**Kick-off: pneumatic swivel and linear actuator, 160 mm stroke**

Builders of assembly and handling machines keep asking us for one compact air-driven unit that lifts, swings and lowers a gripper arm between two stations. They build it into their own frames and expect it to run for years. We plan 600 a year as a premium product. Cost matters less than smooth running, but it still counts.

At 6 bar the output must give 20 N m of swivel torque, and 603 N outward and 495 N back. It swings up to 240° at 340°/s and strokes 160 mm at 500 mm/s, either motion alone or both together. The user sets each end of the swing separately, reads it to 1° and can trim it finely. Both motions must end softly.

The load is 10 kg centred on the axis, with 0.004 kg m² of inertia about it, and the axis may lie level or stand upright. Rotary play at the output must stay within 0.1°.

Air is filtered but not oiled, at 2.5 to 8 bar, and the room is at -10 to 60 °C. Air lines must not move with the output.

Drawn back, the unit may be 580 mm long. It must fit a 150 mm circle about its axis, except that the swing adjusters may reach 125 mm from the axis. Mass is 9.5 kg at most.

These interfaces are fixed:
- G1/8 air fittings
- a bracket with a 48 mm bore, held by an M45 x 1.5 nut
- M6 slot nuts along the body
- a gripper arm with a 20 mm bore, a 6 x 6 key and an M8 end screw
- the drop-in cylinder switches our customers already stock, able to sense both ends of the stroke

We make pneumatic drives in small batches on lathes and machining centres. Tools that pay back only at tens of thousands a year are out, and one fitter must be able to build the unit at a bench.

**Design reasoning**

## What 8 bar and 10 kg ask for

The ratings are at 6 bar, but the parts must survive 8. That raises the torque to 20 × 8/6 = 26.7 N m and the thrust to 603 × 8/6 = 804 N. With the rod and piston about 11.4 kg moves, so a stroke ends with ½ × 11.4 × 0.5² = 1.4 J. The load's swing energy is only ½ × 0.004 × 5.93² = 0.07 J. What the swivel stops really absorb is the drive, which keeps pushing while they yield.

## One axis, with nothing trailing

A cylinder carried on a swivel drive would swing its own hoses, and a swivel drive carried on a cylinder would stroke them. I put both drives on one centre line, with a single rod through them. The cylinder pushes the rod and the swivel drive turns it. All four ports then sit on fixed housings.

## Turning the rod within a 150 mm circle

A rack and pinion is the usual rival. Round a 16 mm through shaft the pinion needs about 15 mm pitch radius. A swing of 240° then takes 63 mm of travel and as much rack, 126 mm together. Two pistons and two covers of 10 mm each make it 166 mm, which is too wide. Two vanes would double the torque, but with two dividers neither could swing even 180°.

So there is one vane in a ring-shaped chamber, 48 mm outer and 20.5 mm inner radius and 42 mm long. It displaces 42 × (48² − 20.5²)/2 = 39.6 cm³ per radian, or 23.7 N m at 6 bar. The vane's root reaches 28° from its middle and the divider 16°, so at least 180 − 28 − 16 = 136° is free each way, where 120° is needed.

Vane and divider are aluminium, held 1.8 mm off the walls except at the ends of the vane's sleeve. Moulded-on polyurethane lips close the gap. Along blade and divider they are thin and paired, so the air presses one of them on the wall whichever side is live.

## Torque across a sliding joint

A plain key or square on a 16 mm shaft would carry 20/0.008 = 2,500 N at its flanks. At a friction of 0.1 that eats 250 N of the 603 N thrust, and 0.02 mm of clearance already gives 0.14° of play. I buy a ball spline with a 31 x 50 mm nut, specified at 60 N m dynamic and 110 N m static.

The nut sits in the front of a hollow 42CrMo4 hub. At full stroke the shaft's end is level with the back of the seal behind the nut, so both still run on it. The price is a shaft that stands out at the rear when the unit is drawn back.

A 12 mm hexagon on the shaft drives the C45 output rod and sets the angle of its key. Retaining compound takes up the play there and at the nut's key.

The hub runs in a 6005 bearing at the rear and a 61807 at the front. Cylinder air pushes it back with 0.8 × π/4 × (38² − 16²) = 750 N at 8 bar. The 6005 takes this through a circlip. The front bearing floats by 0.5 mm each way.

## Ending the swing where the user wants it

Letting the vane hit the divider would fix the angle and hammer the seals. Instead, a steel lever on the hub's rear end strikes two bought shock absorbers. They take 12 mm of travel, about 16° or 0.28 rad. Before friction the vane gives 23.7 × 8/6 = 31.6 N m at 8 bar, so each blow is at most 31.6 × 0.28 + 0.07 = 8.9 J against a 10 J rating.

Each absorber sits in a holder that slides in a round T-slot beside a ring marked in degrees. One M8 screw at 25 N m clamps it with about 25/(0.2 × 0.008) = 15.6 kN. At a friction of 0.1 and 35 mm radius, one face alone holds 55 N m. Turning the M16 x 1 absorber trims the end by about 1.25° a turn.

## The cylinder and its soft ends

A 40 mm bore around a 16 mm shaft and a 22 mm rod gives 633 N out and 526 N back at 6 bar. That leaves about 30 N each way for friction.

The piston turns with the rod, so it must not grind on rubber at the end. At each end a fixed polyurethane ring, 8 mm thick, holds a PTFE-faced washer against the end of the bore, and the piston lands on the washer. I estimate 1.6 mm of squeeze at 3 kN.

Air reaches the front of the bore through a passage in the barrel wall and drillings in the cap, so no pipe runs outside. At 500 mm/s it moves at 877 mm² × 500 / 9.6 mm² = 46 m/s in the narrowest drilling, and the pressure this costs must still be worked out.

## Making 600 a year

Barrel and front cap are sawn from 6063-T6 extrusions. The barrel's die gives the slots, switch grooves and air passages for nothing. The housings, port flange and scale ring are turned from 6061-T6, because die casting tools would never pay back. Lever and holders are investment cast, since their shapes would waste much steel if milled. The polyurethane parts need only small moulds. Their sealing edges are kept clear of gates and parting lines.

Spline, bearings, absorbers, thrust washers, rod bush, magnets, check valves and standard seals are bought. There are no cables.

## Building and servicing it

The hub takes its front bearing, spline seal and nut. The front housing, vane, divider, rear housing and rear bearing follow. The clamp nuts go in before the scale ring closes their slot. Six long screws hold ring and housings together.

The barrel, already screwed to its port flange, passes over the hub's nose. The rod goes in from the front with its keyway up while the vane points down, then the cap closes the bore. Lever, holders, absorbers and output key come last and can be changed without opening a pressure chamber, the lever with a puller. Seals, spline and washers are greased for life, as the air brings no oil.

## Verdict against the brief

**Torque:** not shown yet. Seals take about 2.0 N m, leaving 21.7 N m in mid stroke. A loaded thrust washer takes 0.5 more at the stroke's ends, leaving 21.2. At full stroke a level 10 kg load also presses on bush and guide ring with 580 and 480 N. At a friction of 0.05 that costs another 0.8, leaving 20.4. A chamber of 39.5 mm would leave only 19.1 there. The 20.4 N m is 2% over on guessed friction, so it must be tested, and each N m short takes 1.8 mm more chamber.

**Thrust:** missed near full stroke with a level load, whose friction of 0.05 × (580 + 480) = 53 N exceeds the 30 N margin. The bore must grow, by an amount to be worked out once the seals' friction is measured, and this thins the wall under the switch grooves. The barrel's neck must grow with it, as only (42.6 − 40)/2 = 1.3 mm of wall lies inside its O-ring. The model below has neither change yet, and may not be released without them. Otherwise to be tested.

**Speeds:** to be tested, as they also depend on the check valves named below and on the customer's valves.

**Swing, trim and stroke:** met, with 240° and 160 mm.

**Scale:** met, with 1° marks all the way. On a 126 mm ring they would be missing beside four of the screws, 14° at a time. So the ring has the housing's 130 mm, the marks lie outside the screw heads, and the lever's pointer reaches out to them.

**Soft ends:** the swing is met on energy, with at most 8.9 of 10 J. The stroke is to be tested, as 3 kN on 11.4 kg means up to 27 g. If that is too hard, thicker cushions or air cushioning must be drawn.

**Payload:** strength is met, as C45 yields at 305 MPa or more and the rod sees at most 58 in shear, in the thread's relief groove round its hexagon socket, and 21 in bending at full stroke. There the guide ring and bush are only 46 mm apart, so the bush carries 98 × 273/46 = 580 N, and 0.1 mm of guide play can tip the load by 0.5 mm. Wear is to be tested. Neither axis has a brake, so an upright load would sink freely if the air failed. A pilot-operated check valve with a hand release therefore comes in the box for each stroke port, to trap the air that carries the load, and the manual forbids upright use without them. How far the load still sinks is to be tested. The valves also keep the bore under pressure once the supply is shut off, so the manual has the load propped and both hand releases opened before any work on the unit.

**Play of 0.1°:** the lever's teeth have 0.04 mm of play at 11.5 mm radius, which alone would give 0.2° against the stops with the air off. So retaining compound of medium strength fills these teeth too, though the lever then needs a puller to come off. Its face has two M5 holes for it under the circlip, as there is no room to grip behind. What remains is to be tested with the bought spline, whose ratings its supplier must also confirm.

**Size and mass:** met for the bare unit. Air fittings and check valves stand out past the circle. This stays open: the buyer must allow it, or the ports must move inward. The unit is 525.5 mm long drawn back and 135 mm across the holders, the absorbers reach 110 mm, and the mass is 8.25 kg.

**Air and temperature range:** to be tested, above all smooth running at 2.5 bar.

**Life:** not shown. The buyer must name a cycle rate, for which bearings and spline are worked out and seals run.

**Still air lines and fixed interfaces:** met, with four fixed G1/8 ports, a 48 mm collar, M45 x 1.5 nose, 8.5 mm slots and a 20 mm rod end keyed 6 x 6 and tapped M8.

**Switches:** the grooves fit them, but at full stroke the magnet's middle is only about 6 mm from the groove's end. Sensing there is to be tested. If it fails, the grooves must run on into the cap.

**Tooling and one-fitter assembly:** met for assembly, in bench-sized groups of 8.25 kg at most. The tools are small, but their payback at 600 a year must be worked out. **Cost:** not costed.

design.py (build123d, millimetres) builds the pieces and their assembly, and ends with product, the parts list, where each made piece names the folder of its shop programs. Its other words: bodies: what moves as one, the first standing still; joins: how the copies of a body hold; joints: a tree, each at 0 in the pose drawn; after: joints that move first; holds_by: the pair that keeps a setting, or hand, or load; stops: copies that meet at the end of a range; followers: pushed along until they touch; order: each copy with the way it comes from, and how far; show: about six seconds of the product at work; stands: false if it is held, hung or bolted down; mounted: what a wall, door or bench holds; yearly: how many are made in a year; spec: the ratings, loads, sizes and flows of such a product; drives: what moves each axis; tools: tool points with their payload; tolerances: datums, sizes and fits that matter, by piece. Part 1 of 2:

FILE: design.py
"""Pneumatic swivel and linear unit: a 20 N m vane drive and a 40 x 160 cylinder on one through rod.

Each piece is built along its own z, which points from the stop gear to the output rod; its y is up.
Angles round the axis count from the top towards the piece's +x.
"""
import math

from build123d import *


# ---- Ratings
BORE = 40
STROKE = 160
SWIVEL = 240
TORQUE = 20  # N m at 6 bar
THRUST = 603  # N outward at 6 bar; 495 back
PAYLOAD = 10
WORK_BAR, MOST_BAR = 6, 8

# ---- Lengths of the fixed pieces, and where they begin along the axis
RING_L, REAR_L, FRONT_L, FLANGE_L, BARREL_L, CAP_L, NOSE_L = 19, 26, 27, 18, 207.5, 34, 37.5
REAR_AT = RING_L
FRONT_AT = REAR_AT + REAR_L
FLANGE_AT = FRONT_AT + FRONT_L
BARREL_AT = FLANGE_AT + FLANGE_L
CAP_AT = BARREL_AT + BARREL_L
HOUSING_D = 130
HEIGHT = HOUSING_D / 2
EDGE, LEAD = 0.3, 0.5  # broken edges, lead-in chamfers
PILOT_PLAY, SLIP_PLAY = 0.05, 0.02  # off the diameter of each spigot, and of each ground seat

# ---- Screws and holes: thread, pitch, tap drill, clearance hole, head, head height, key, counterbore
# Body screws go in with medium thread lock; the two clamp screws go in dry, at 25 N m.
M5 = dict(d=5, pitch=0.8, core=4.2)
M6 = dict(d=6, pitch=1, core=5, clear=6.6, head=10, high=6, key=5, sink=11)
M8 = dict(d=8, pitch=1.25, core=6.8, clear=9, head=13, high=8, key=6, sink=14)
G18 = dict(d=9.73, pitch=0.907, core=8.8)  # ISO 228 G1/8
M16F = dict(d=16, pitch=1, core=15)
M18F = dict(d=18, pitch=1, core=17)
POINT = 140  # drills
M6_SINK, M8_SINK = 6.5, 8.5
BOLT_R = 55.5
RING_BOLTS = range(30, 360, 60)
FLANGE_BOLTS = range(0, 360, 60)
RING_SCREW_L, FLANGE_SCREW_L, SHORT_SCREW_L, CAP_SCREW_L = 50, 25, 30, 40
HOUSING_TAP = (16, 19)  # thread and drill depth
TIE_X, TIE_Y = 32.5, 27  # the barrel's four screws
TIES = [(i * TIE_X, j * TIE_Y) for i, j in ((1, 1), (-1, 1), (-1, -1), (1, -1))]
TIE_TAP = (23, 27)

# ---- Air
AIR_D = 4
PORT_TAP = (8.5, 11)
SWIVEL_PORT_Z, SWIVEL_PORT_ANGLE, SPOT_D, SPOT_DEEP = 14.5, 20, 15, 0.8
STROKE_PORT_Z, STROKE_PORT_ANGLE, STROKE_SPOT_D, STROKE_SPOT_DEEP = 10, 25, 14, 0.5
DUCT_X, DUCT_Y = -21.5, 18.5  # the passage to the front of the bore
CORD, CORD_ROOM = 1.5, 1.2  # static O-rings, squeezed 20 %
CORD_GROOVE = 2.1
DUCT_RING, DUCT_RING_SEAT = 5, 8

# ---- Graduated ring and the round T-slot for the stops
RING_D, SLOT_OUT_D, SLOT_IN_D, LIP = HOUSING_D, 79, 62, 6.5
ROOM_OUT_D, ROOM_IN_D, RING_PILOT = 88, 54, 1.5
TICK_END, TICK_DEEP, TICK_W = 135, 0.15, 0.34
TICK_ONE, TICK_TEN, TICK_SIXTY = (61.7, 63.2), (61.7, 64.3), (57, 64.3)  # from and to radius; the first two lie outside the screw heads, the last between them
LIMIT_PIN_R, LIMIT_PIN_D, LIMIT_PIN_L, LIMIT_PIN_DEEP = 47, 5, 8, 5.5

# ---- Vane chamber: 42 x (48 squared - 20.5 squared) / 2 is 39.6 cm3 a radian, 23.7 N m at 6 bar before friction
CHAMBER_R, SLEEVE_R, CHAMBER_L, REAR_WALL = 48, 20.5, 42, 4
CHAMBER_AT = REAR_AT + REAR_WALL
FRONT_DEEP = CHAMBER_L - (REAR_L - REAR_WALL)
JOINT_D, JOINT_L, RIM_GAP = 122, 2.5, 0.15  # the halves seat on the register's floor, so the chamber wall has no gap
JOINT_Z = REAR_L - JOINT_L - REAR_WALL
JOINT_RING, JOINT_GROOVE = 100, 2
RAMP, RAMP_L = 0.6, 2.5  # lead-in for lips and O-rings
GAP, LIP_ROOM = 0.2, 1.8  # from the chamber's walls: the ends of the vane's sleeve, and all other metal of vane and divider
BLADE_W, BLADE_FILLET = 14, 5
DIVIDER_HALF = 16  # degrees
VANE_R, DIVIDER_IN_R = CHAMBER_R - LIP_ROOM, SLEEVE_R + LIP_ROOM
BLADE_L = CHAMBER_L - 2 * LIP_ROOM
DOWEL_D, DOWEL_L, DOWEL_X, DOWEL_Y, DOWEL_DEEP = 5, 47.5, 6.5, 39, 3
DOWEL_HOLE = 5.1  # the divider floats on its pins
DOWELS = [(-DOWEL_X, DOWEL_Y), (DOWEL_X, DOWEL_Y)]

# ---- Moulded-on seals: two thin lips in a vee, one for each way
# In 90 Shore A they bend aside under 0.3 N/mm, and the air lays them on the wall. Corners: (from the middle, from the wall)
LIP_BEND = 0.35
LIP_VEE, LIP_EDGE, LIP_TIP, LIP_ROOT = (0, 1.5), (2.5, -LIP_BEND), (2.85, 0.05), (1.1, LIP_ROOM)
STRIP_W, STRIP_DEEP, BEAD_D, BEAD_IN = 4, 2, 5, 1.5  # their foot, in grooves and keyholes
RING_FOOT, REBATE_W = 1.6, 3.2  # one such lip runs round each end of the sleeve
FEED_D, FEED_L, FEED_IN, SPRUE_D = 3, 6, 3.2, 1.5  # the melt enters by a hole in the flank, away from the lips

# ---- Bearings: bore, outside, width, inner ring's outside
REAR_BEARING, FRONT_BEARING = (25, 47, 12, 32), (35, 47, 7, 39)
REAR_BEARING_AT = 6
BOSS_D, BOSS_L = 56, 2  # centres the port flange
FRONT_BEARING_AT = FLANGE_AT + BOSS_L - FRONT_BEARING[2]
REAR_RELIEF_D, RELIEF = 40, 0.5
FLOAT = 0.5  # the rear bearing locates the hub; the front one's outer ring is free by so much each way
BIG_CLIP = dict(groove=49.5, slot=1.85, t=1.75, lug=6.4, b=4.4, hole=2.5, gap=7.3)  # DIN 472 47

# ---- Hub and ball spline
HUB_AT, HUB_L, HUB_BORE, HUB_END_D = -24.5, 134, 17, 20.4
E_RING_GROOVE, E_RING_SLOT, E_RING_D, E_RING_T = 19, 1.85, 37, 1.75  # DIN 6799 19
TEETH, MODULE, TEETH_D, TEETH_L, RUN_OUT = 23, 1, 24.8, 12, 13  # the lever's spline
VANE_SEAT_D, FRONT_SEAT_AT, HUB_NOSE_D = 30, 65.5, 38  # the nose is the front bearing's shoulder
KEY_W, KEY_DEEP, KEY_HUB_DEEP, VANE_KEY_L = 6, 3.5, 2.8, 25  # DIN 6885 A 6 x 6
VANE_KEY_AT = CHAMBER_AT + CHAMBER_L / 2
NUT_D, NUT_L, NUT_AT = 31, 50, 72.5  # the stock keyed nut of a size 16 ball spline
NUT_KEY_W, NUT_KEY_L, NUT_KEY_DEEP, NUT_KEY_AT = 3.5, 17.5, 2, NUT_AT + NUT_L / 2
NUT_KEYWAY_R, CHIP_ROOM_D, CHIP_ROOM_AT, CHIP_ROOM_L = 17.1, 34.6, 84.5, 4  # the hub's keyway runs out in a groove
SPLINE_SEAL_D, SPLINE_SEAL_L, SPLINE_SEAL_ROOM = 25, 4, 4.5
SPLINE_SEAL_AT = NUT_AT - SPLINE_SEAL_ROOM
HUB_SEAL_OD, HUB_SEAL_GROOVE, HUB_SEAL_Z = 44, 3, 3.7
SHAFT_D, SHAFT_AT = 16, -92
TRACKS = (40, 80, 160, 200, 280, 320)
TRACK_R, TRACK_BALL = 8.9, 3.2

# ---- Barrel
SIDE, CORNER, SOFT = 85, 12, 0.5
CHANNEL_W, CHANNEL_DEEP = 28.6, 13
SWITCH_X, SWITCH_MOUTH, SWITCH_W, SWITCH_LIP, SWITCH_DEEP = 7.5, 5.4, 6.5, 1.2, 4.5
T_MOUTH, T_LIP, T_W, T_DEEP, T_CORNER = 8.5, 4.5, 16.5, 10.5, 2.5
SEAM = 0.4
SPIGOT_D, NECK_L = 45, 14  # the flange's spigot enters the barrel, and the barrel's neck the cap
SPIGOT_RING, SPIGOT_GROOVE_D, SPIGOT_GROOVE_IN = 42, SPIGOT_D - 2 * CORD_ROOM, 3  # their O-rings, so far from the end
FLANGE_BORE, FLANGE_END_BORE, HUB_END_GAP = 40, 33, 2

# ---- Front cap
CAP_GROOVE, CAP_PAD = 1, 0.6
COLLAR_D, COLLAR_L = 48, 15
NOSE_D, NOSE_PITCH = 45, 1.5  # M45 x 1.5 for the mounting nut
NOSE_RELIEF_D, NOSE_RELIEF_L = 42.8, 3  # the thread runs out in a groove
CAP_BORE, GALLERY_D, GALLERY_L, PLUG_Z = 27, 49, 5, 19
PLUG_D, PLUG_HOLE, PLUG_SEAT_L, PLUG_IN = 4, 3.9, 6, 2.4  # a ball pressed into a reamed seat
BUSH_OD, BUSH_L, BUSH_Z = 25, 30, 28
WIPER_OD, WIPER_L, WIPER_BEAD_D, WIPER_BEAD_L, WIPER_BEAD_IN = 32, 10.7, 33.6, 2, 2

# ---- Piston and rod
REAR_HALF_L, FRONT_HALF_L, PISTON_D = 16, 9, 39.4
PISTON_L = REAR_HALF_L + FRONT_HALF_L
PISTON_AT = CAP_AT + NECK_L - STROKE - PISTON_L
DISH_D, DISH = 34, 0.5  # only the rim of each face bears on its thrust washer
PISTON_SEAL_ID, PISTON_SEAL_Z, PISTON_SEAL_GROOVE = 32, 3, 4
GUIDE_ID, GUIDE_L, GUIDE_PLAY = 36, 4, 0.1
MAGNET_ID, MAGNET_OD, MAGNET_T, MAGNET_PLAY = 32, 39, 3, 0.2  # right behind the rear rim, so that it stays under the switch grooves at full stroke
PISTON_HUB_D, SKIRT_BORE, SKIRT_GAP = 27, 27.5, 0.3  # the front half's skirt reaches back over the rear half's hub, and shuts the magnet in
SPANNER_R, SPANNER_D, SPANNER_DEEP = 12.5, 4, 4  # the rear half is the nut that clamps the front one
GLAND = 2.1  # the leg of the three-cornered room for the O-ring between them
STUB_D, STUB_L, STUB_THREAD_L, STUB_RELIEF_D, STUB_RELIEF_L = M18F["d"], PISTON_L - 2 * DISH, 8, 16.6, 4
HEX_AF, HEX_L, SOCKET_L, SOCKET_PILOT, SOCKET_MOUTH = 12, 17.5, 18, (12.2, 22), 1  # the shaft's hexagon drives the rod and clocks its key
CROSS_PIN_D, CROSS_PIN_L, CROSS_PIN_Z = 3, 16, STUB_THREAD_L + STUB_RELIEF_L / 2  # only keeps the hexagon in
ROD_D, ROD_END_D, ROD_L, ROD_END_L = 22, 20, 306.5, 53
ROD_AT = PISTON_AT + DISH
ROD_END_TAP = (16, 20)
ROD_KEY_L, ROD_KEY_END, KEY_PRESS = 45, 3, 0.02
ROD_KEY_Z = ROD_L - ROD_KEY_END - ROD_KEY_L / 2

# ---- Ends of the stroke: a fixed cushion holds a thrust washer against each end of the bore, and the piston turns on its PTFE face
WASHER_ID, WASHER_OD, WASHER_T = 26, 44, 1.5
CUSHION_D, CUSHION_BORE, CUSHION_T, CUSHION_TAPER, CUSHION_PRELOAD = 44.8, 33.4, 8, 0.7, 0.2
VENTS, VENT_W, VENT_DEEP = 4, 4, 2.5
STOP_L = WASHER_T + CUSHION_T - CUSHION_PRELOAD
BORE_Z = PISTON_AT - BARREL_AT
SPIGOT_L, POCKET_L = BORE_Z - STOP_L, NECK_L + STOP_L

# ---- Stop lever
LEVER_AT, LEVER_D, LEVER_HUB_L, LEVER_ARM_L, LEVER_NECK_D = -21, 44, 22, 19.5, 31
LEVER_L = REAR_BEARING_AT - LEVER_AT
ARM_ROOT, ARM_FILLET = (8.6, 18), 2  # half width and radius
WAIST_R, CROWN_AT, ARM_R = 37, 43, 51.5  # the crowned faces that strike the absorbers
CROWN_W, CROWN_R = 5.6, 30
POINTER = [(1.5, 52), (1.5, 59.8), (0.4, 61.3)]
CAST_FILLET = 0.8
LEVER_MAGNET_R, LEVER_MAGNET_D, LEVER_MAGNET_L = 47, 4, 3
PULLER_R, PULLER_TAP = 17.2, (10, 12.5)  # two M5 holes to draw the lever off; run the rod out first, so that the puller can press on the hub's end

# ---- Absorber holders: x runs outward, y along the absorber
HOLDER_LEAN, HOLDER_L = 8.5, 24.5
HOLDER_IN_R, HOLDER_FLANK, HOLDER_LOW, HOLDER_TOP, HOLDER_OUT, HOLDER_BULGE = 24, 53.5, 14.2, 34.6, 55.5, 2.5
CLAMP_R, CLAMP_ANGLE = (SLOT_OUT_D + SLOT_IN_D) / 4, 38.5
CLAMP_SCREW = (CLAMP_R * math.cos(math.radians(CLAMP_ANGLE)), CLAMP_R * math.sin(math.radians(CLAMP_ANGLE)))
HOLDER_BOSS_R, HOLDER_SINK_D, HOLDER_SINK = 9, 14.5, 9
HOLDER_RIM, HOLDER_POCKET, HOLDER_POCKET_X, HOLDER_BARREL_R = 1.8, 7, (31, 50), 10.5
PAD_X, PAD_Y, PAD_HOLE, PAD_HOLE_D, PAD_HOLE_DEEP = 45, 22.5, (48.5, 18.2), 2, 2.5  # seat of a switch bracket
RAIL_X, RAIL_W, RAIL_DEEP = 52.4, 1.6, 0.8
HOLDER_ROUND = 0.6
TONGUE_HALF, TONGUE_L, TONGUE_GAP, TONGUE_PLAY = 7.2, 3.5, 9.6, 0.1  # runs in the round slot
CLAMP_T, CLAMP_HALF, CLAMP_PLAY, CLAMP_CORNER = 9, 24, 0.5, 2
LUG_L, LUG_PLAY = 5.5, 0.15  # the nut's lugs flank the tongue
ABSORBER_X, ABSORBER_Z, ABSORBER_Y = 45.8, -12.5, 13.5
ABSORBER_L, ABSORBER_THREAD_L, ABSORBER_TOP_D, ABSORBER_STROKE = 83, 69, 14.5, 12
RIDGE, RIDGE_DEEP = 2.4, 0.8
BUFFER_D, PLUNGER_D, DAMPER_D, DAMPER_L, DAMPER_Z = 11, 4, 9, 5, 20
LOCKNUT_AF, LOCKNUT_T = 19, 5
# The lever's swing each way with the holders as they are set: its crown then lies on the absorber's body.
STRIKE = math.atan2(CROWN_R - CROWN_W, CROWN_AT) - math.asin((CROWN_R - ABSORBER_Y) / math.hypot(CROWN_R - CROWN_W, CROWN_AT))
SET_SWING = round(90 + HOLDER_LEAN + math.degrees(STRIKE), 1)
HOLDER_SHIFT = round(SWIVEL / 2 - SET_SWING, 1)  # towards the top, for the full swing
HOLDER_REACH = 26  # there one absorber meets the other


# ---------------------------------------------------------------- helpers

def polar(r, angle):
    return r * math.sin(math.radians(angle)), r * math.cos(math.radians(angle))


def corners(section):
    """Each corner (r, z) or (r, z, chamfer) of a closed section, as its one or two points."""
    out = []
    for k, (r, z, *size) in enumerate(section):
        ends = [section[k - 1][:2], section[(k + 1) % len(section)][:2]] if size else []
        out.append([(r + (a - r) * size[0] / math.dist((a, b), (r, z)), z + (b - z) * size[0] / math.dist((a, b), (r, z))) for a, b in ends] or [(r, z)])
    return out


def half_section(section):
    """The sketch of a turned piece, to revolve about z."""
    with BuildSketch(Plane.XZ) as sketch:
        with BuildLine():
            Polyline(*[p for corner in corners(section) for p in corner], close=True)
        make_face()
    return sketch.sketch


def band(inner_d, outer_d, z, length, *edge):
    """The section of a plain ring or a groove."""
    return [(inner_d / 2, z, *edge), (outer_d / 2, z, *edge), (outer_d / 2, z + length, *edge), (inner_d / 2, z + length, *edge)]


def hole(*steps, pointed=False, mouth=0):
    """A stepped hole from z = 0 down: (diameter, depth) for each step, a drill's point and a chamfered mouth."""
    first = steps[0][0] / 2
    section, top = [(0, 1), (first + mouth, 1)] + [(first + mouth, 0)] * bool(mouth), None
    for d, depth in steps:
        section += [(d / 2, -mouth)] * bool(mouth) if top is None else [(d / 2, -top)]
        section.append((d / 2, -depth))
        top = depth
    section.append((0, -top - pointed * steps[-1][0] / 2 / math.tan(math.radians(POINT / 2))))
    with BuildPart() as cutter:
        revolve(half_section(list(dict.fromkeys(section))), axis=Axis.Z)  # a mouth may reach the first floor
    return cutter.part


def tapped(screw, depths, mouth=EDGE):
    return hole((screw["d"], depths[0]), (screw["core"], depths[1]), pointed=True, mouth=mouth)


def reamed(d, depth):
    return hole((d, depth), (d - 0.2, depth + 0.6), pointed=True, mouth=EDGE)


def on_front(points, z):
    return [Location((x, y, z)) for x, y in points]


def on_rear(points, z=0):
    return [Location((x, y, z), (180, 0, 0)) for x, y in points]


def on_rim(r, angle, z, lean=None):
    """A place on the rim whose z points outward, or leans so many degrees from upright."""
    return Plane((*polar(r, angle), z), x_dir=(0, 0, 1), z_dir=(*polar(1, angle if lean is None else lean), 0)).location


def bolt_circle(angles):
    return [polar(BOLT_R, a) for a in angles]


# ---------------------------------------------------------------- vane housing

RING_SECTION = [(SLOT_OUT_D / 2, 0, EDGE), (RING_D / 2, 0, EDGE), (RING_D / 2, RING_L, 1), (ROOM_OUT_D / 2, RING_L, LEAD), (ROOM_OUT_D / 2, LIP), (SLOT_OUT_D / 2, LIP, EDGE)]


def ticks():
    """Angle, inner and outer radius of each tick; 0 on the scale is at the bottom."""
    return [(180 + k, *(TICK_SIXTY if k % 60 == 0 else TICK_TEN if k % 10 == 0 else TICK_ONE)) for k in range(-TICK_END, TICK_END + 1)]


def tick(length):
    """An engraved vee along y, sunk from z = 0 towards +z."""
    with BuildPart() as vee:
        Wedge(TICK_W, TICK_DEEP, length, TICK_DEEP, TICK_DEEP, TICK_W - TICK_DEEP, length - TICK_DEEP, rotation=(90, 0, 0), align=(Align.CENTER, Align.MIN, Align.CENTER))
    return vee.part


def make_scale_ring():
    with BuildPart() as ring:
        revolve(half_section(RING_SECTION), axis=Axis.Z)
        with Locations(*on_rear(bolt_circle(RING_BOLTS))):
            add(hole((M6["sink"], M6_SINK), (M6["clear"], RING_L), mouth=EDGE), mode=Mode.SUBTRACT)
        with Locations(*on_rear([(0, LIMIT_PIN_R)])):
            add(hole((LIMIT_PIN_D, LIMIT_PIN_DEEP), mouth=EDGE), mode=Mode.SUBTRACT)
        for inner, outer in (TICK_ONE, TICK_TEN, TICK_SIXTY):
            with Locations(*[Location(polar((inner + outer) / 2, angle), -angle) for angle, *reach in ticks() if reach == [inner, outer]]):
                add(tick(outer - inner), mode=Mode.SUBTRACT)
    return ring.part


REAR_SEAT_Z = REAR_BEARING_AT + REAR_BEARING[2] - REAR_AT
REAR_HOLE_D, REAR_RIM_Z = VANE_SEAT_D + 0.5, REAR_L - RIM_GAP
REAR_SECTION = [
    (REAR_BEARING[1] / 2, -RING_L, LEAD), (SLOT_IN_D / 2, -RING_L, EDGE), (SLOT_IN_D / 2, -RING_PILOT),
    ((ROOM_OUT_D - PILOT_PLAY) / 2, -RING_PILOT, EDGE), ((ROOM_OUT_D - PILOT_PLAY) / 2, 0), (HOUSING_D / 2, 0, EDGE), (HOUSING_D / 2, REAR_RIM_Z, EDGE),
    (JOINT_D / 2, REAR_RIM_Z, EDGE), (JOINT_D / 2, REAR_L - JOINT_L), (CHAMBER_R + RAMP, REAR_L - JOINT_L), (CHAMBER_R, REAR_L - JOINT_L - RAMP_L), (CHAMBER_R, REAR_WALL),
    (REAR_HOLE_D / 2, REAR_WALL, EDGE), (REAR_HOLE_D / 2, REAR_SEAT_Z + RELIEF), (REAR_RELIEF_D / 2, REAR_SEAT_Z + RELIEF),
    (REAR_RELIEF_D / 2, REAR_SEAT_Z), (REAR_BEARING[1] / 2, REAR_SEAT_Z)]
BIG_CLIP_Z = REAR_BEARING_AT - BIG_CLIP["slot"] - REAR_AT
CLAMP_ROOM_L = RING_L - LIP - RING_PILOT


def make_rear_housing():
    with BuildPart() as housing:
        revolve(half_section(REAR_SECTION), axis=Axis.Z)
        revolve(half_section(band(ROOM_IN_D, SLOT_OUT_D, LIP - RING_L, CLAMP_ROOM_L)), axis=Axis.Z, mode=Mode.SUBTRACT)  # the T-slot's inner lip
        chamfer(housing.edges().filter_by_position(Axis.Z, LIP - RING_L, LIP - RING_L).filter_by(GeomType.CIRCLE).sort_by(SortBy.RADIUS)[-1], EDGE)
        revolve(half_section(band(REAR_RELIEF_D, BIG_CLIP["groove"], BIG_CLIP_Z, BIG_CLIP["slot"])), axis=Axis.Z, mode=Mode.SUBTRACT)
        with Locations(*on_front(bolt_circle(RING_BOLTS), REAR_L - JOINT_L)):
            add(hole((M6["clear"], REAR_L), mouth=EDGE), mode=Mode.SUBTRACT)
        with Locations(*on_front(DOWELS, REAR_WALL)):
            add(reamed(DOWEL_D, DOWEL_DEEP), mode=Mode.SUBTRACT)
        for side in (-1, 1):  # swivel ports, one on each side of the divider
            with Locations(on_rim(HOUSING_D / 2, side * SWIVEL_PORT_ANGLE, SWIVEL_PORT_Z)):
                add(hole((SPOT_D, SPOT_DEEP), (AIR_D, HOUSING_D / 2 - CHAMBER_R + 1), mouth=LEAD), mode=Mode.SUBTRACT)
            with Locations(on_rim(HOUSING_D / 2 - SPOT_DEEP, side * SWIVEL_PORT_ANGLE, SWIVEL_PORT_Z)):
                add(tapped(G18, PORT_TAP), mode=Mode.SUBTRACT)
    return housing.part


FRONT_POCKET_Z = FRONT_BEARING_AT - FLOAT - FRONT_AT
FRONT_HOLE_D = FRONT_BEARING[0] + 0.4
JOINT_GROOVE_D = JOINT_RING + 2 * CORD  # the pressure lays the ring against the groove's outer wall
FRONT_SECTION = [
    (CHAMBER_R, RAMP_L - JOINT_L), (CHAMBER_R + RAMP, -JOINT_L), ((JOINT_D - PILOT_PLAY) / 2, -JOINT_L, LEAD), ((JOINT_D - PILOT_PLAY) / 2, 0),
    (HOUSING_D / 2, 0, EDGE), (HOUSING_D / 2, FRONT_L, EDGE), ((BOSS_D - PILOT_PLAY) / 2, FRONT_L), ((BOSS_D - PILOT_PLAY) / 2, FRONT_L + BOSS_L, EDGE),
    (FRONT_BEARING[1] / 2, FRONT_L + BOSS_L, LEAD), (FRONT_BEARING[1] / 2, FRONT_POCKET_Z), (FRONT_HOLE_D / 2, FRONT_POCKET_Z),
    (FRONT_HOLE_D / 2, FRONT_DEEP, EDGE), (CHAMBER_R, FRONT_DEEP)]


def make_front_housing():
    with BuildPart() as housing:
        revolve(half_section(FRONT_SECTION), axis=Axis.Z)
        revolve(half_section(band(JOINT_GROOVE_D - 2 * JOINT_GROOVE, JOINT_GROOVE_D, -JOINT_L, CORD_ROOM)), axis=Axis.Z, mode=Mode.SUBTRACT)
        with Locations(*on_rear(bolt_circle(RING_BOLTS), -JOINT_L), *on_front(bolt_circle(FLANGE_BOLTS), FRONT_L)):
            add(tapped(M6, HOUSING_TAP, EDGE / 2), mode=Mode.SUBTRACT)
        with Locations(*on_rear(DOWELS, FRONT_DEEP)):
            add(reamed(DOWEL_D, DOWEL_DEEP), mode=Mode.SUBTRACT)
    return housing.part


FLANGE_RECESS, NOSE_HOLE_D = BOSS_L + FLOAT, HUB_NOSE_D + 0.4
FLANGE_END = FLANGE_L + SPIGOT_L
AIR_ROOM_Z, END_WALL_Z = HUB_SEAL_Z + HUB_SEAL_GROOVE + 1, HUB_AT + HUB_L + HUB_END_GAP - FLANGE_AT
AIR_ROOM_L = END_WALL_Z - LEAD - AIR_ROOM_Z
FLANGE_SECTION = [
    (BOSS_D / 2, 0, LEAD), (HOUSING_D / 2, 0, EDGE), (HOUSING_D / 2, FLANGE_L, EDGE), ((SPIGOT_D - PILOT_PLAY) / 2, FLANGE_L),
    ((SPIGOT_D - PILOT_PLAY) / 2, FLANGE_END, LEAD), (FLANGE_END_BORE / 2, FLANGE_END, EDGE), (FLANGE_END_BORE / 2, END_WALL_Z, LEAD),
    (NOSE_HOLE_D / 2, END_WALL_Z), (NOSE_HOLE_D / 2, FLANGE_RECESS, EDGE), (BOSS_D / 2, FLANGE_RECESS)]
FLANGE_RING_Z, NECK_RING_Z = (end - SPIGOT_GROOVE_IN - CORD_GROOVE for end in (FLANGE_END, BARREL_L + NECK_L))
# The near port reaches the barrel's passage by a slanted drilling through its own mouth.
SLANT_R = HOUSING_D / 2 - PORT_TAP[1] / 2
SLANT_FROM = polar(SLANT_R, -STROKE_PORT_ANGLE)
SLANT_ANGLE = math.degrees(math.atan2(SLANT_FROM[0] - DUCT_X, SLANT_FROM[1] - DUCT_Y))
SLANT_L = math.dist(SLANT_FROM, (DUCT_X, DUCT_Y)) + AIR_D / 2
FLANGE_DUCT_L = FLANGE_L - STROKE_PORT_Z + AIR_D / 2
FAR_PILOT_L = (HOUSING_D - FLANGE_BORE) / 2 + 1


def make_port_flange():
    with BuildPart() as flange:
        revolve(half_section(FLANGE_SECTION), axis=Axis.Z)
        for groove in (band(HUB_NOSE_D, HUB_SEAL_OD, HUB_SEAL_Z, HUB_SEAL_GROOVE),
                       band(HUB_NOSE_D, FLANGE_BORE, AIR_ROOM_Z, AIR_ROOM_L),  # the air's way past the hub
                       band(SPIGOT_GROOVE_D, SPIGOT_D, FLANGE_RING_Z, CORD_GROOVE)):
            revolve(half_section(groove), axis=Axis.Z, mode=Mode.SUBTRACT)
        with Locations(*on_front(bolt_circle(FLANGE_BOLTS), FLANGE_L)):
            add(hole((M6["sink"], M6_SINK), (M6["clear"], FLANGE_L), mouth=EDGE), mode=Mode.SUBTRACT)
        with Locations(*on_rear(TIES)):
            add(hole((M8["sink"], M8_SINK), (M8["clear"], FLANGE_L), mouth=EDGE), mode=Mode.SUBTRACT)
        for side in (-1, 1):  # stroke ports, spot-faced for the fittings' seals
            with Locations(on_rim(HOUSING_D / 2, side * STROKE_PORT_ANGLE, STROKE_PORT_Z)):
                add(hole((STROKE_SPOT_D, STROKE_SPOT_DEEP), mouth=LEAD), mode=Mode.SUBTRACT)
            with Locations(on_rim(HOUSING_D / 2 - STROKE_SPOT_DEEP, side * STROKE_PORT_ANGLE, STROKE_PORT_Z)):
                add(tapped(G18, PORT_TAP, LEAD), mode=Mode.SUBTRACT)
        with Locations(on_rim(HOUSING_D / 2, STROKE_PORT_ANGLE, STROKE_PORT_Z)):  # far port: behind the piston
            add(hole((AIR_D, FAR_PILOT_L), pointed=True), mode=Mode.SUBTRACT)
        with Locations(on_rim(SLANT_R, -STROKE_PORT_ANGLE, STROKE_PORT_Z, SLANT_ANGLE)):  # near port: in front of it
            add(hole((AIR_D, SLANT_L), pointed=True), mode=Mode.SUBTRACT)
        with Locations((DUCT_X, DUCT_Y, FLANGE_L)):
            add(hole((DUCT_RING_SEAT, CORD_ROOM), (AIR_D - 0.5, FLANGE_DUCT_L), pointed=True), mode=Mode.SUBTRACT)
    return flange.part


# ---------------------------------------------------------------- vane and divider

# All four pieces have z = 0 on the chamber's rear wall.
VANE_BEADS = [(0, BEAD_IN - VANE_R)]
DIVIDER_BEADS = [(0, DIVIDER_IN_R + BEAD_IN), (0, VANE_R - BEAD_IN)]
LAND_R, FOOT_Z = SLEEVE_R - RING_FOOT, LIP_ROOM + STRIP_DEEP
VANE_FEED, DIVIDER_FEED = (Plane((0, y, CHAMBER_L / 2), x_dir=(0, 1, 0), z_dir=(1, 0, 0)) for y in (FEED_IN - VANE_R, DIVIDER_IN_R + FEED_IN))
MIDDLE = Plane.XY.offset(CHAMBER_L / 2)
ENDS = (Plane.XY.offset(LIP_ROOM), Plane.XY.offset(CHAMBER_L - FOOT_Z))


def vane_outline(root=BLADE_FILLET):
    with BuildSketch() as outline:
        Rectangle(BLADE_W, 2 * VANE_R, align=(Align.CENTER, Align.MAX))
        Circle(VANE_R, mode=Mode.INTERSECT)
        Circle(SLEEVE_R)
        if root:
            fillet(outline.vertices().filter_by(lambda v: abs(abs(v.X) - BLADE_W / 2) < 0.01 and v.Y > -SLEEVE_R), root)
    return outline.sketch


def sector(inner, outer, half):
    with BuildSketch() as outline:
        Polygon((0, 0), polar(2 * outer, half), polar(2 * outer, -half), align=None)
        Circle(outer, mode=Mode.INTERSECT)
        Circle(inner, mode=Mode.SUBTRACT)
    return outline.sketch


def beyond(start, end, share=0.05):
    """A point a little past the end of a line."""
    return tuple(b + (b - a) * share for a, b in zip(start, end))


def lip_path(corner, way):
    """The closed line that one corner of the lips follows round the divider (way 1) or the vane (way -1)."""
    x, d = corner
    inner, outer = (math.sqrt(r ** 2 - LIP_EDGE[0] ** 2) for r in (SLEEVE_R, CHAMBER_R))
    cut = LIP_ROOM - d * (2 - math.sqrt(2))  # the divider's inner corners follow the vane's ring lips
    near = [(inner + d + cut, CHAMBER_L - d), (inner + d, CHAMBER_L - d - cut), (inner + d, d + cut), (inner + d + cut, d)] if way > 0 else [(0, CHAMBER_L - d), (0, d)]
    far = [(outer - d, d), (outer - d, JOINT_Z - RAMP_L), (outer - d + RAMP, JOINT_Z), (outer - d, JOINT_Z + RAMP_L), (outer - d, CHAMBER_L - d)]  # a peak fills the housings' lead-ins
    with BuildSketch(Plane.YZ.offset(x)) as path:
        with BuildLine():
            Polyline(*[(way * y, z) for y, z in near + far], close=True)
        make_face()
    return path.sketch


def twin_lips(way):
    """Both lips, on a web that the metal displaces."""
    with BuildPart() as lips:
        loft([lip_path(corner, way) for corner in (LIP_VEE, LIP_EDGE, beyond(LIP_EDGE, LIP_TIP))], ruled=True)
        loft([lip_path(corner, way) for corner in (beyond(LIP_TIP, LIP_ROOT, 0.2), beyond(LIP_ROOT, LIP_TIP))], ruled=True, mode=Mode.SUBTRACT)
        mirror(about=Plane.YZ)
    return lips.part


def vane_grooves():
    with BuildSketch() as grooves:
        Circle(LAND_R + REBATE_W)
        Rectangle(STRIP_W, VANE_R - BEAD_IN, align=(Align.CENTER, Align.MAX))
        Circle(LAND_R, mode=Mode.SUBTRACT)
    return grooves.sketch


def vane_blank():
    with BuildPart() as blank:
        with BuildSketch(ENDS[0]):
            add(vane_outline())
        extrude(amount=BLADE_L)
    return blank.part


def make_vane():
    with BuildPart() as vane:
        add(vane_blank())
        with BuildSketch(MIDDLE):
            Circle(LAND_R)
        extrude(amount=CHAMBER_L / 2 - GAP, both=True)
        with BuildSketch():
            Circle(VANE_SEAT_D / 2)
            Rectangle(KEY_W, VANE_SEAT_D / 2 + KEY_HUB_DEEP, align=(Align.CENTER, Align.MAX))
            with Locations(*VANE_BEADS):
                Circle(BEAD_D / 2)
        extrude(amount=CHAMBER_L, mode=Mode.SUBTRACT)
        with BuildSketch(*ENDS):
            add(vane_grooves())
        extrude(amount=STRIP_DEEP, mode=Mode.SUBTRACT)
        with Locations(VANE_FEED.offset(BLADE_W).location):
            add(hole((FEED_D, BLADE_W), pointed=True), mode=Mode.SUBTRACT)
        with Locations(*on_rear([(0, 0)], GAP), *on_front([(0, 0)], CHAMBER_L - GAP)):
            add(hole((VANE_SEAT_D - 1, LEAD + 1), mouth=LEAD + 0.5), mode=Mode.SUBTRACT)
    return vane.part


RING_EDGE, RING_TIP = ((SLEEVE_R + x - LIP_ROOT[0], d) for x, d in (LIP_EDGE, LIP_TIP))


def make_vane_seal():
    outside = [(SLEEVE_R, LIP_ROOM), RING_TIP, beyond(RING_TIP, RING_EDGE)]
    inside = [(LAND_R, LIP_ROOM), beyond((LAND_R, LIP_ROOM), RING_EDGE)]
    spool = lambda side: half_section([(0, side[-1][1]), *side[::-1], *[(r, CHAMBER_L - z) for r, z in side], (0, CHAMBER_L - side[-1][1])])
    with BuildPart() as seal:
        add(twin_lips(-1))
        revolve(spool(outside), axis=Axis.Z)  # the ring lips flare outward
        add(vane_blank())
        with BuildSketch(VANE_FEED.offset(FEED_L)):
            Circle(FEED_D / 2)
        extrude(amount=BLADE_W, mode=Mode.SUBTRACT)
        revolve(spool(inside), axis=Axis.Z, mode=Mode.SUBTRACT)
        add(make_vane(), mode=Mode.SUBTRACT)
        with Locations(VANE_FEED.offset(FEED_L).location):  # the sprue is drilled off
            add(hole((SPRUE_D + 0.2, EDGE), pointed=True), mode=Mode.SUBTRACT)
    return seal.part


def divider_outline():
    with BuildSketch() as outline:
        add(sector(SLEEVE_R, VANE_R, DIVIDER_HALF))
        Rectangle(VANE_R, 2 * DIVIDER_IN_R, mode=Mode.SUBTRACT)  # flat towards the sleeve, so that the seal's mould can open
    return outline.sketch


def divider_blank():
    with BuildPart() as blank:
        with BuildSketch(ENDS[0]):
            add(divider_outline())
            with Locations(*DOWELS):
                Circle(DOWEL_HOLE / 2, mode=Mode.SUBTRACT)
        extrude(amount=BLADE_L)
    return blank.part


def make_divider():
    with BuildPart() as divider:
        add(divider_blank())
        with BuildSketch():
            with Locations(*DIVIDER_BEADS):
                Circle(BEAD_D / 2)
        extrude(amount=CHAMBER_L, mode=Mode.SUBTRACT)
        with BuildSketch(*ENDS):
            with Locations(DIVIDER_BEADS[0]):
                Rectangle(STRIP_W, math.dist(*DIVIDER_BEADS), align=(Align.CENTER, Align.MIN))
        extrude(amount=STRIP_DEEP, mode=Mode.SUBTRACT)
        with Locations(DIVIDER_FEED.offset(BLADE_W).location):
            add(hole((FEED_D, BLADE_W), pointed=True), mode=Mode.SUBTRACT)
    return divider.part


def make_divider_seal():
    with BuildPart() as seal:
        add(twin_lips(1))
        add(divider_blank())
        with BuildSketch(DIVIDER_FEED.offset(FEED_L)):
            Circle(FEED_D / 2)
        extrude(amount=BLADE_W, mode=Mode.SUBTRACT)
        add(make_divider(), mode=Mode.SUBTRACT)
    return seal.part


# ---------------------------------------------------------------- hub and lever

TEETH_Z = LEVER_AT - HUB_AT
JOURNAL_Z = TEETH_Z + TEETH_L + RUN_OUT
VANE_SEAT_Z = REAR_BEARING_AT + REAR_BEARING[2] - HUB_AT
FRONT_SEAT_Z, HUB_NOSE_Z = FRONT_SEAT_AT - HUB_AT, FRONT_BEARING_AT + FRONT_BEARING[2] - HUB_AT
SPLINE_SEAL_Z, NUT_Z, CHIP_ROOM_Z = SPLINE_SEAL_AT - HUB_AT, NUT_AT - HUB_AT, CHIP_ROOM_AT - HUB_AT
BEARING_PRESS = 0.01  # on the diameter, between k5 and m5
JOURNAL_D, FRONT_SEAT_D = REAR_BEARING[0] + BEARING_PRESS, FRONT_BEARING[0] + BEARING_PRESS
HUB_SECTION = [
    (HUB_BORE / 2, 0, EDGE), (HUB_END_D / 2, 0, EDGE), (HUB_END_D / 2, TEETH_Z), (TEETH_D / 2, TEETH_Z, LEAD), (TEETH_D / 2, JOURNAL_Z),
    (JOURNAL_D / 2, JOURNAL_Z), (JOURNAL_D / 2, VANE_SEAT_Z), ((VANE_SEAT_D - SLIP_PLAY) / 2, VANE_SEAT_Z, LEAD),
    ((VANE_SEAT_D - SLIP_PLAY) / 2, FRONT_SEAT_Z), (FRONT_SEAT_D / 2, FRONT_SEAT_Z, 1), (FRONT_SEAT_D / 2, HUB_NOSE_Z), (HUB_NOSE_D / 2, HUB_NOSE_Z),
    (HUB_NOSE_D / 2, HUB_L - RAMP_L), (HUB_NOSE_D / 2 - RAMP, HUB_L), (NUT_D / 2, HUB_L, LEAD), (NUT_D / 2, NUT_Z),
    (SPLINE_SEAL_D / 2, NUT_Z, LEAD), (SPLINE_SEAL_D / 2, SPLINE_SEAL_Z), (HUB_BORE / 2, SPLINE_SEAL_Z)]
TOOTH_PLAY = 0.04


def spline_outline(inner, outer, thicker=0):
    """Involute teeth of 20 degrees between two radii."""
    pitch = MODULE * TEETH / 2
    base = pitch * math.cos(math.radians(20))
    involute = lambda r: (lambda a: math.tan(a) - a)(math.acos(min(base / r, 1)))
    half = lambda r: math.degrees((math.pi * MODULE / 2 + thicker) / 2 / pitch + involute(pitch) - involute(r))
    with BuildSketch() as outline:
        with BuildLine():
            for k in range(TEETH):
                mid = 90 + k * 360 / TEETH
                up, down = ([polar(r, mid + way * half(r)) for r in (inner, pitch, outer)] for way in (-1, 1))
                ThreePointArc(*up)
                RadiusArc(up[2], down[2], outer)
                ThreePointArc(*down[::-1])
                RadiusArc(down[0], polar(inner, mid + 360 / TEETH - half(inner)), inner)
        make_face()
    return outline.sketch


def keyway(length, width=KEY_W, depth=KEY_DEEP):
    """The cutter for a closed keyway, from z = 0 down, along x."""
    with BuildPart() as cutter:
        with BuildSketch():
            SlotOverall(length, width)
        extrude(amount=-depth)
    return cutter.part


def make_hub():
    with BuildPart() as hub:
        revolve(half_section(HUB_SECTION), axis=Axis.Z)
        for groove in (band(E_RING_GROOVE, TEETH_D, TEETH_Z - E_RING_SLOT, E_RING_SLOT),
                       band(HUB_END_D, VANE_SEAT_D, TEETH_Z + TEETH_L, RUN_OUT),  # room for the hob
                       band(HUB_BORE, CHIP_ROOM_D, CHIP_ROOM_Z, CHIP_ROOM_L)):
            revolve(half_section(groove), axis=Axis.Z, mode=Mode.SUBTRACT)
        with BuildSketch(Plane.XY.offset(TEETH_Z)):
            Circle(VANE_SEAT_D / 2)
            add(spline_outline(MODULE * (TEETH - 2.5) / 2, MODULE * (TEETH + 2) / 2), mode=Mode.SUBTRACT)
        extrude(amount=TEETH_L, mode=Mode.SUBTRACT)
        with Locations(on_rim(VANE_SEAT_D / 2, 180, VANE_KEY_AT - HUB_AT)):
            add(keyway(VANE_KEY_L), mode=Mode.SUBTRACT)
        with BuildSketch(Plane.XY.offset(CHIP_ROOM_Z)):  # for the spline nut's key
            Rectangle(NUT_KEY_W, NUT_KEYWAY_R, align=(Align.CENTER, Align.MIN))
        extrude(amount=HUB_L - CHIP_ROOM_Z, mode=Mode.SUBTRACT)
    return hub.part


LEVER_BORE, LEVER_PILOT_D = MODULE * (TEETH - 2), REAR_BEARING[0] + PILOT_PLAY


def lever_body():
    with BuildPart() as body:
        revolve(half_section([(0, 0), (LEVER_D / 2, 0), (LEVER_D / 2, LEVER_HUB_L), (LEVER_NECK_D / 2, LEVER_HUB_L), (LEVER_NECK_D / 2, LEVER_L), (0, LEVER_L)]), axis=Axis.Z)
        with BuildSketch():
            with BuildLine():
                waist, crown, tip = [(CROWN_W - CROWN_R + math.sqrt(CROWN_R ** 2 - (r - CROWN_AT) ** 2), -r) for r in (WAIST_R, CROWN_AT, ARM_R)]
                Polyline((0, -ARM_ROOT[1]), (ARM_ROOT[0], -ARM_ROOT[1]), waist)
                ThreePointArc(waist, crown, tip)
                Polyline(tip, *[(w, -r) for w, r in POINTER], (0, -POINTER[-1][1]))
                mirror(about=Plane.YZ)
            make_face()
        extrude(amount=LEVER_ARM_L, dir=(0, 0, 1))
        fillet(body.edges().filter_by(Axis.Z).filter_by(lambda e: abs(math.hypot(e.center().X, e.center().Y) - LEVER_D / 2) < 0.01 and e.center().Y < -1), ARM_FILLET)
        fillet(body.edges().filter_by(GeomType.CIRCLE).filter_by_position(Axis.Z, LEVER_HUB_L, LEVER_HUB_L).sort_by(SortBy.RADIUS)[0], CAST_FILLET)
    return body.part


def lever_spline():
    return spline_outline(LEVER_BORE / 2, LEVER_PILOT_D / 2 - 0.03, TOOTH_PLAY)


def make_stop_lever():
    with BuildPart() as lever:
        add(lever_body())
        extrude(lever_spline(), amount=LEVER_L, dir=(0, 0, 1), mode=Mode.SUBTRACT)
        with Locations((0, 0, LEVER_L)):
            add(hole((LEVER_PILOT_D, LEVER_L - TEETH_L), mouth=LEAD), mode=Mode.SUBTRACT)
        with Locations(*on_rear([(0, -LEVER_MAGNET_R)])):
            add(hole((LEVER_MAGNET_D + 0.1, LEVER_MAGNET_L + 0.1)), mode=Mode.SUBTRACT)
        with Locations(*on_rear([(-PULLER_R, 0), (PULLER_R, 0)])):
            add(tapped(M5, PULLER_TAP), mode=Mode.SUBTRACT)
    return lever.part


# ---------------------------------------------------------------- stop gear

def holder_body(stock=0):
    """The left holder as cast; it seats on z = 0."""
    flank = math.radians(HOLDER_FLANK)
    with BuildPart() as body:
        with BuildSketch(Plane.XY.offset(stock)):
            Polygon((HOLDER_LOW / math.tan(flank), HOLDER_LOW), (2 * HOLDER_OUT, HOLDER_LOW), (2 * HOLDER_OUT, HOLDER_TOP), (HOLDER_TOP / math.tan(flank), HOLDER_TOP), align=None)
            with Locations(CLAMP_SCREW):
                Circle(HOLDER_BOSS_R)
            Circle(HOLDER_IN_R, mode=Mode.SUBTRACT)
        extrude(amount=-HOLDER_L - stock)
        with BuildSketch(Plane.XZ):  # the bowed outer end
            with BuildLine():
                ThreePointArc((HOLDER_OUT, 0), (HOLDER_OUT + HOLDER_BULGE, -HOLDER_L / 2), (HOLDER_OUT, -HOLDER_L))
                Polyline((HOLDER_OUT, -HOLDER_L), (0, -HOLDER_L), (0, 1), (HOLDER_OUT, 1), (HOLDER_OUT, 0))
            make_face()
        extrude(amount=-HOLDER_TOP, mode=Mode.INTERSECT)
        fillet(body.faces().sort_by(Axis.Z)[0].edges(), HOLDER_ROUND)
        with BuildSketch(Plane.XY.offset(-HOLDER_L)) as pocket:  # between the two bosses
            with Locations((HOLDER_POCKET_X[0], HOLDER_LOW + HOLDER_RIM)):
                Rectangle(HOLDER_POCKET_X[1] - HOLDER_POCKET_X[0], HOLDER_TOP - HOLDER_LOW - 2 * HOLDER_RIM, align=Align.MIN)
            with Locations(CLAMP_SCREW):
                Circle(HOLDER_BOSS_R, mode=Mode.SUBTRACT)
            with Locations((PAD_X, 0)):
                Rectangle(HOLDER_OUT, PAD_Y, align=Align.MIN, mode=Mode.SUBTRACT)
            fillet(pocket.vertices(), CAST_FILLET)
        extrude(amount=HOLDER_POCKET, mode=Mode.SUBTRACT)
        floor = HOLDER_POCKET - HOLDER_L
        fillet(body.edges().filter_by_position(Axis.Z, floor - 0.01, floor + 0.01).filter_by(Axis.Z, reverse=True), HOLDER_ROUND)
        with BuildSketch(Plane.XZ.offset(-HOLDER_LOW)):
            with Locations((ABSORBER_X, ABSORBER_Z)):
                Circle(HOLDER_BARREL_R)
        extrude(amount=HOLDER_LOW - HOLDER_TOP)
        with Locations((RAIL_X, 0, -HOLDER_L)):
            Box(RAIL_W, 2 * HOLDER_TOP, 2 * RAIL_DEEP, mode=Mode.SUBTRACT)
    return body.part


def tongue_outline(stock=0):
    with BuildSketch() as outline:
        with PolarLocations(CLAMP_R, 1, CLAMP_ANGLE):
            Rectangle(CLAMP_R, 2 * (TONGUE_HALF + stock))
        Circle(SLOT_OUT_D / 2 - TONGUE_PLAY + stock, mode=Mode.INTERSECT)
        Circle(SLOT_IN_D / 2 + TONGUE_PLAY - stock, mode=Mode.SUBTRACT)
    return outline.sketch


def make_left_holder():
    with BuildPart() as holder:
        add(holder_body())
        with BuildSketch():  # the tongue, parted where the screw passes
            add(tongue_outline())
            with PolarLocations(CLAMP_R, 1, CLAMP_ANGLE):
                Rectangle(CLAMP_R, TONGUE_GAP, mode=Mode.SUBTRACT)
        extrude(amount=TONGUE_L)
        with Locations(*on_rear([CLAMP_SCREW], -HOLDER_L)):
            add(hole((HOLDER_SINK_D, HOLDER_SINK), (M8["clear"], HOLDER_L)), mode=Mode.SUBTRACT)
        with Locations(*on_rear([PAD_HOLE], -HOLDER_L)):
            add(hole((PAD_HOLE_D, PAD_HOLE_DEEP), pointed=True), mode=Mode.SUBTRACT)
        with Locations(Location((ABSORBER_X, HOLDER_TOP, ABSORBER_Z), (-90, 0, 0))):
            add(hole((M16F["d"], HOLDER_TOP - HOLDER_LOW + 1)), mode=Mode.SUBTRACT)
    return holder.part


def make_right_holder():
    with BuildPart() as holder:
        mirror(make_left_holder(), about=Plane.YZ)
    return holder.part


def clamp_outline():
    with BuildSketch() as outline:
        add(sector(ROOM_IN_D / 2 + CLAMP_PLAY, ROOM_OUT_D / 2 - CLAMP_PLAY, CLAMP_HALF))
        fillet(outline.vertices(), CLAMP_CORNER)
    return outline.sketch


def lug_outline():
    with BuildSketch() as outline:
        add(sector(SLOT_IN_D / 2 + LUG_PLAY, SLOT_OUT_D / 2 - LUG_PLAY, CLAMP_HALF))
        Rectangle(2 * (TONGUE_HALF + LUG_PLAY), ROOM_OUT_D, mode=Mode.SUBTRACT)
    return outline.sketch


def make_clamp_nut():
    with BuildPart() as nut:
        extrude(clamp_outline(), amount=CLAMP_T)
        extrude(lug_outline(), amount=LUG_L, dir=(0, 0, -1))
        with Locations((0, CLAMP_R, CLAMP_T)):
            add(hole((M8["d"], CLAMP_T + 1)), mode=Mode.SUBTRACT)
    return nut.part


# ---------------------------------------------------------------- cylinder

def octagon():
    with BuildSketch() as outline:
        Rectangle(SIDE, SIDE)
        chamfer(outline.vertices(), CORNER)
    return outline.sketch

def barrel_profile():
    floor = SIDE / 2 - CHANNEL_DEEP
    half = [(T_MOUTH / 2, -1), (T_MOUTH / 2, T_LIP), (T_W / 2, T_LIP), (T_W / 2, T_DEEP - T_CORNER), (T_W / 2 - T_CORNER, T_DEEP)]
    with BuildSketch() as profile:
        add(octagon())
        with Locations((0, floor)):
            Rectangle(CHANNEL_W, CHANNEL_DEEP, align=(Align.CENTER, Align.MIN), mode=Mode.SUBTRACT)
        with Locations((-SWITCH_X, floor), (SWITCH_X, floor)):  # grooves for proximity switches
            Rectangle(SWITCH_MOUTH, SWITCH_DEEP, align=(Align.CENTER, Align.MAX), mode=Mode.SUBTRACT)
            with Locations((0, -SWITCH_LIP)):
                Rectangle(SWITCH_W, SWITCH_DEEP - SWITCH_LIP, align=(Align.CENTER, Align.MAX), mode=Mode.SUBTRACT)
        with PolarLocations(SIDE / 2, 3, 180, 270):  # T-slots for M6 slot nuts
            Polygon(*[(-depth, w) for w, depth in half], *[(-depth, -w) for w, depth in half[::-1]], align=None, mode=Mode.SUBTRACT)
        fillet(profile.vertices().filter_by(lambda v: max(abs(v.X), abs(v.Y)) < SIDE / 2 - 0.1 and not (abs(v.X) < CHANNEL_W / 2 - 1 and v.Y > floor - SWITCH_DEEP + 0.1)), SOFT)
        with Locations((DUCT_X, DUCT_Y), (-DUCT_X, DUCT_Y)):  # two passages, so that either end may face the cap
            Circle(AIR_D / 2, mode=Mode.SUBTRACT)
    return profile.sketch


SWING_D, NECK_END = 1.3 * SIDE, BARREL_L + NECK_L
NECK_RAMP_L = 2  # leads the piston's seals in, and ends short of where they run
BARREL_SECTION = [
    (SPIGOT_D / 2, RAMP_L), (SPIGOT_D / 2 + RAMP, 0), (SWING_D / 2, 0), (SWING_D / 2, BARREL_L), ((SPIGOT_D - PILOT_PLAY) / 2, BARREL_L),
    ((SPIGOT_D - PILOT_PLAY) / 2, NECK_END, LEAD), (BORE / 2 + RAMP, NECK_END), (BORE / 2, NECK_END - NECK_RAMP_L), (BORE / 2, BORE_Z, EDGE), (SPIGOT_D / 2, BORE_Z)]


def make_barrel():
    with BuildPart() as barrel:
        extrude(octagon(), amount=BARREL_L)
        chamfer(barrel.edges().filter_by(Axis.Z, reverse=True), SEAM)
        extrude(barrel_profile(), amount=BARREL_L, mode=Mode.INTERSECT)
        Cylinder(SPIGOT_D / 2, NECK_END, align=(Align.CENTER, Align.CENTER, Align.MIN))
        revolve(half_section(BARREL_SECTION), axis=Axis.Z, mode=Mode.INTERSECT)
        revolve(half_section(band(SPIGOT_GROOVE_D, SPIGOT_D, NECK_RING_Z, CORD_GROOVE)), axis=Axis.Z, mode=Mode.SUBTRACT)
        with Locations(*on_rear(TIES), *on_front(TIES, BARREL_L)):
            add(tapped(M8, TIE_TAP), mode=Mode.SUBTRACT)
    return barrel.part


def cap_profile():
    with BuildSketch() as profile:
        add(octagon())
        with PolarLocations(SIDE / 2, 3, 180, 270):  # the T-slots run out as shallow grooves
            Rectangle(2 * CAP_GROOVE, T_MOUTH, mode=Mode.SUBTRACT)
        with Locations((0, SIDE / 2)):
            Rectangle(CHANNEL_W, 2 * CAP_PAD)
    return profile.sketch


NOSE_END = CAP_L + NOSE_L
ROD_HOLE_D = ROD_D + 0.4
CAP_SECTION = [
    (CAP_BORE / 2, POCKET_L, EDGE), (SPIGOT_D / 2, POCKET_L), (SPIGOT_D / 2, RAMP_L), (SPIGOT_D / 2 + RAMP, 0), (SWING_D / 2, 0), (SWING_D / 2, CAP_L),
    (COLLAR_D / 2, CAP_L), (COLLAR_D / 2, CAP_L + COLLAR_L, EDGE), (NOSE_D / 2, CAP_L + COLLAR_L), (NOSE_D / 2, NOSE_END, 1),
    (WIPER_OD / 2, NOSE_END, LEAD), (WIPER_OD / 2, NOSE_END - WIPER_L), (ROD_HOLE_D / 2, NOSE_END - WIPER_L), (ROD_HOLE_D / 2, BUSH_Z + BUSH_L),
    (BUSH_OD / 2, BUSH_Z + BUSH_L), (BUSH_OD / 2, BUSH_Z - 1, LEAD), (CAP_BORE / 2, BUSH_Z - 1)]
WIPER_BEAD_Z = NOSE_END - WIPER_BEAD_IN - WIPER_BEAD_L
CROSS_L = 30


def make_front_cap():
    with BuildPart() as cap:
        extrude(cap_profile(), amount=CAP_L)
        chamfer(cap.edges().filter_by(Axis.Z, reverse=True), EDGE)
        Cylinder(COLLAR_D / 2, NOSE_END, align=(Align.CENTER, Align.CENTER, Align.MIN))
        revolve(half_section(CAP_SECTION), axis=Axis.Z, mode=Mode.INTERSECT)
        for groove in (band(NOSE_RELIEF_D, COLLAR_D, CAP_L + COLLAR_L, NOSE_RELIEF_L),
                       band(ROD_D, GALLERY_D, PLUG_Z - GALLERY_L / 2, GALLERY_L),
                       band(ROD_D, WIPER_BEAD_D, WIPER_BEAD_Z, WIPER_BEAD_L)):
            revolve(half_section(groove), axis=Axis.Z, mode=Mode.SUBTRACT)
        with Locations(*on_front(TIES, CAP_L)):
            add(hole((M8["sink"], M8_SINK), (M8["clear"], CAP_L), mouth=EDGE), mode=Mode.SUBTRACT)
        with Locations(*on_rear([(DUCT_X, DUCT_Y)])):
            add(hole((DUCT_RING_SEAT, CORD_ROOM), (AIR_D - 0.5, PLUG_Z + AIR_D / 2), pointed=True), mode=Mode.SUBTRACT)
        with Locations(Location((-SIDE / 2, DUCT_Y, PLUG_Z), (0, -90, 0))):  # cross drilling into the gallery
            add(hole((PLUG_HOLE, PLUG_SEAT_L), (PLUG_HOLE - 0.2, CROSS_L), pointed=True, mouth=EDGE), mode=Mode.SUBTRACT)
    return cap.part


MAGNET_Z = PISTON_SEAL_Z  # both rims are alike
GUIDE_Z = MAGNET_Z + MAGNET_T + MAGNET_PLAY
PISTON_HUB_Z, SKIRT_END = GUIDE_Z - SKIRT_GAP, PISTON_L - GUIDE_Z
GUIDE_SEAT_Z = SKIRT_END - GUIDE_L - GUIDE_PLAY
PISTON_GROOVES = (FRONT_HALF_L, PISTON_SEAL_Z)  # from the front face: the rear seal's and the front seal's
PISTON_FACE = [(STUB_D / 2, DISH, EDGE), (DISH_D / 2, DISH), (DISH_D / 2, 0, EDGE), (PISTON_D / 2, 0, EDGE)]
REAR_HALF_SECTION = PISTON_FACE + [(PISTON_D / 2, MAGNET_Z), (MAGNET_ID / 2, MAGNET_Z), (MAGNET_ID / 2, PISTON_HUB_Z, EDGE), (PISTON_HUB_D / 2, PISTON_HUB_Z),
                                   (PISTON_HUB_D / 2, REAR_HALF_L, LEAD), (STUB_D / 2, REAR_HALF_L, EDGE / 2)]
FRONT_HALF_SECTION = PISTON_FACE + [(PISTON_D / 2, GUIDE_SEAT_Z, EDGE), (GUIDE_ID / 2, GUIDE_SEAT_Z), (GUIDE_ID / 2, SKIRT_END, EDGE), (SKIRT_BORE / 2, SKIRT_END, EDGE),
                                    (SKIRT_BORE / 2, FRONT_HALF_L), (STUB_D / 2, FRONT_HALF_L, GLAND)]
HALF_THREAD_END = DISH + CROSS_PIN_Z  # beyond it the rear half is bored, and centres on the rod
SPANNER_HOLES = [(-SPANNER_R, 0), (SPANNER_R, 0)]


def make_rear_piston_half():
    with BuildPart() as half:
        revolve(half_section(REAR_HALF_SECTION), axis=Axis.Z)
        with Locations(*on_rear(SPANNER_HOLES, DISH)):
            add(hole((SPANNER_D, SPANNER_DEEP), pointed=True), mode=Mode.SUBTRACT)
    return half.part


def make_front_piston_half():
    with BuildPart() as half:
        revolve(half_section(FRONT_HALF_SECTION), axis=Axis.Z)
        for z in PISTON_GROOVES:
            revolve(half_section(band(PISTON_SEAL_ID, BORE, z, PISTON_SEAL_GROOVE)), axis=Axis.Z, mode=Mode.SUBTRACT)
    return half.part


def make_cushion():
    inner, outer = CUSHION_BORE / 2, CUSHION_D / 2
    with BuildPart() as cushion:
        revolve(half_section([(inner, 0), (outer, 0), (outer - CUSHION_TAPER, CUSHION_T), (inner + CUSHION_TAPER, CUSHION_T)]), axis=Axis.Z)
        with Locations((0, 0, CUSHION_T)):
            with PolarLocations((inner + outer) / 2, VENTS):  # notches let the air pass under the washer
                Box(CUSHION_D - CUSHION_BORE, VENT_W, 2 * VENT_DEEP, mode=Mode.SUBTRACT)
    return cushion.part


ROD_GROUND_D, STUB_SEAT_D = ROD_D - 0.08, STUB_D - SLIP_PLAY  # the first is f7 once it is chromed
STUB_SEAT_Z = STUB_THREAD_L + STUB_RELIEF_L
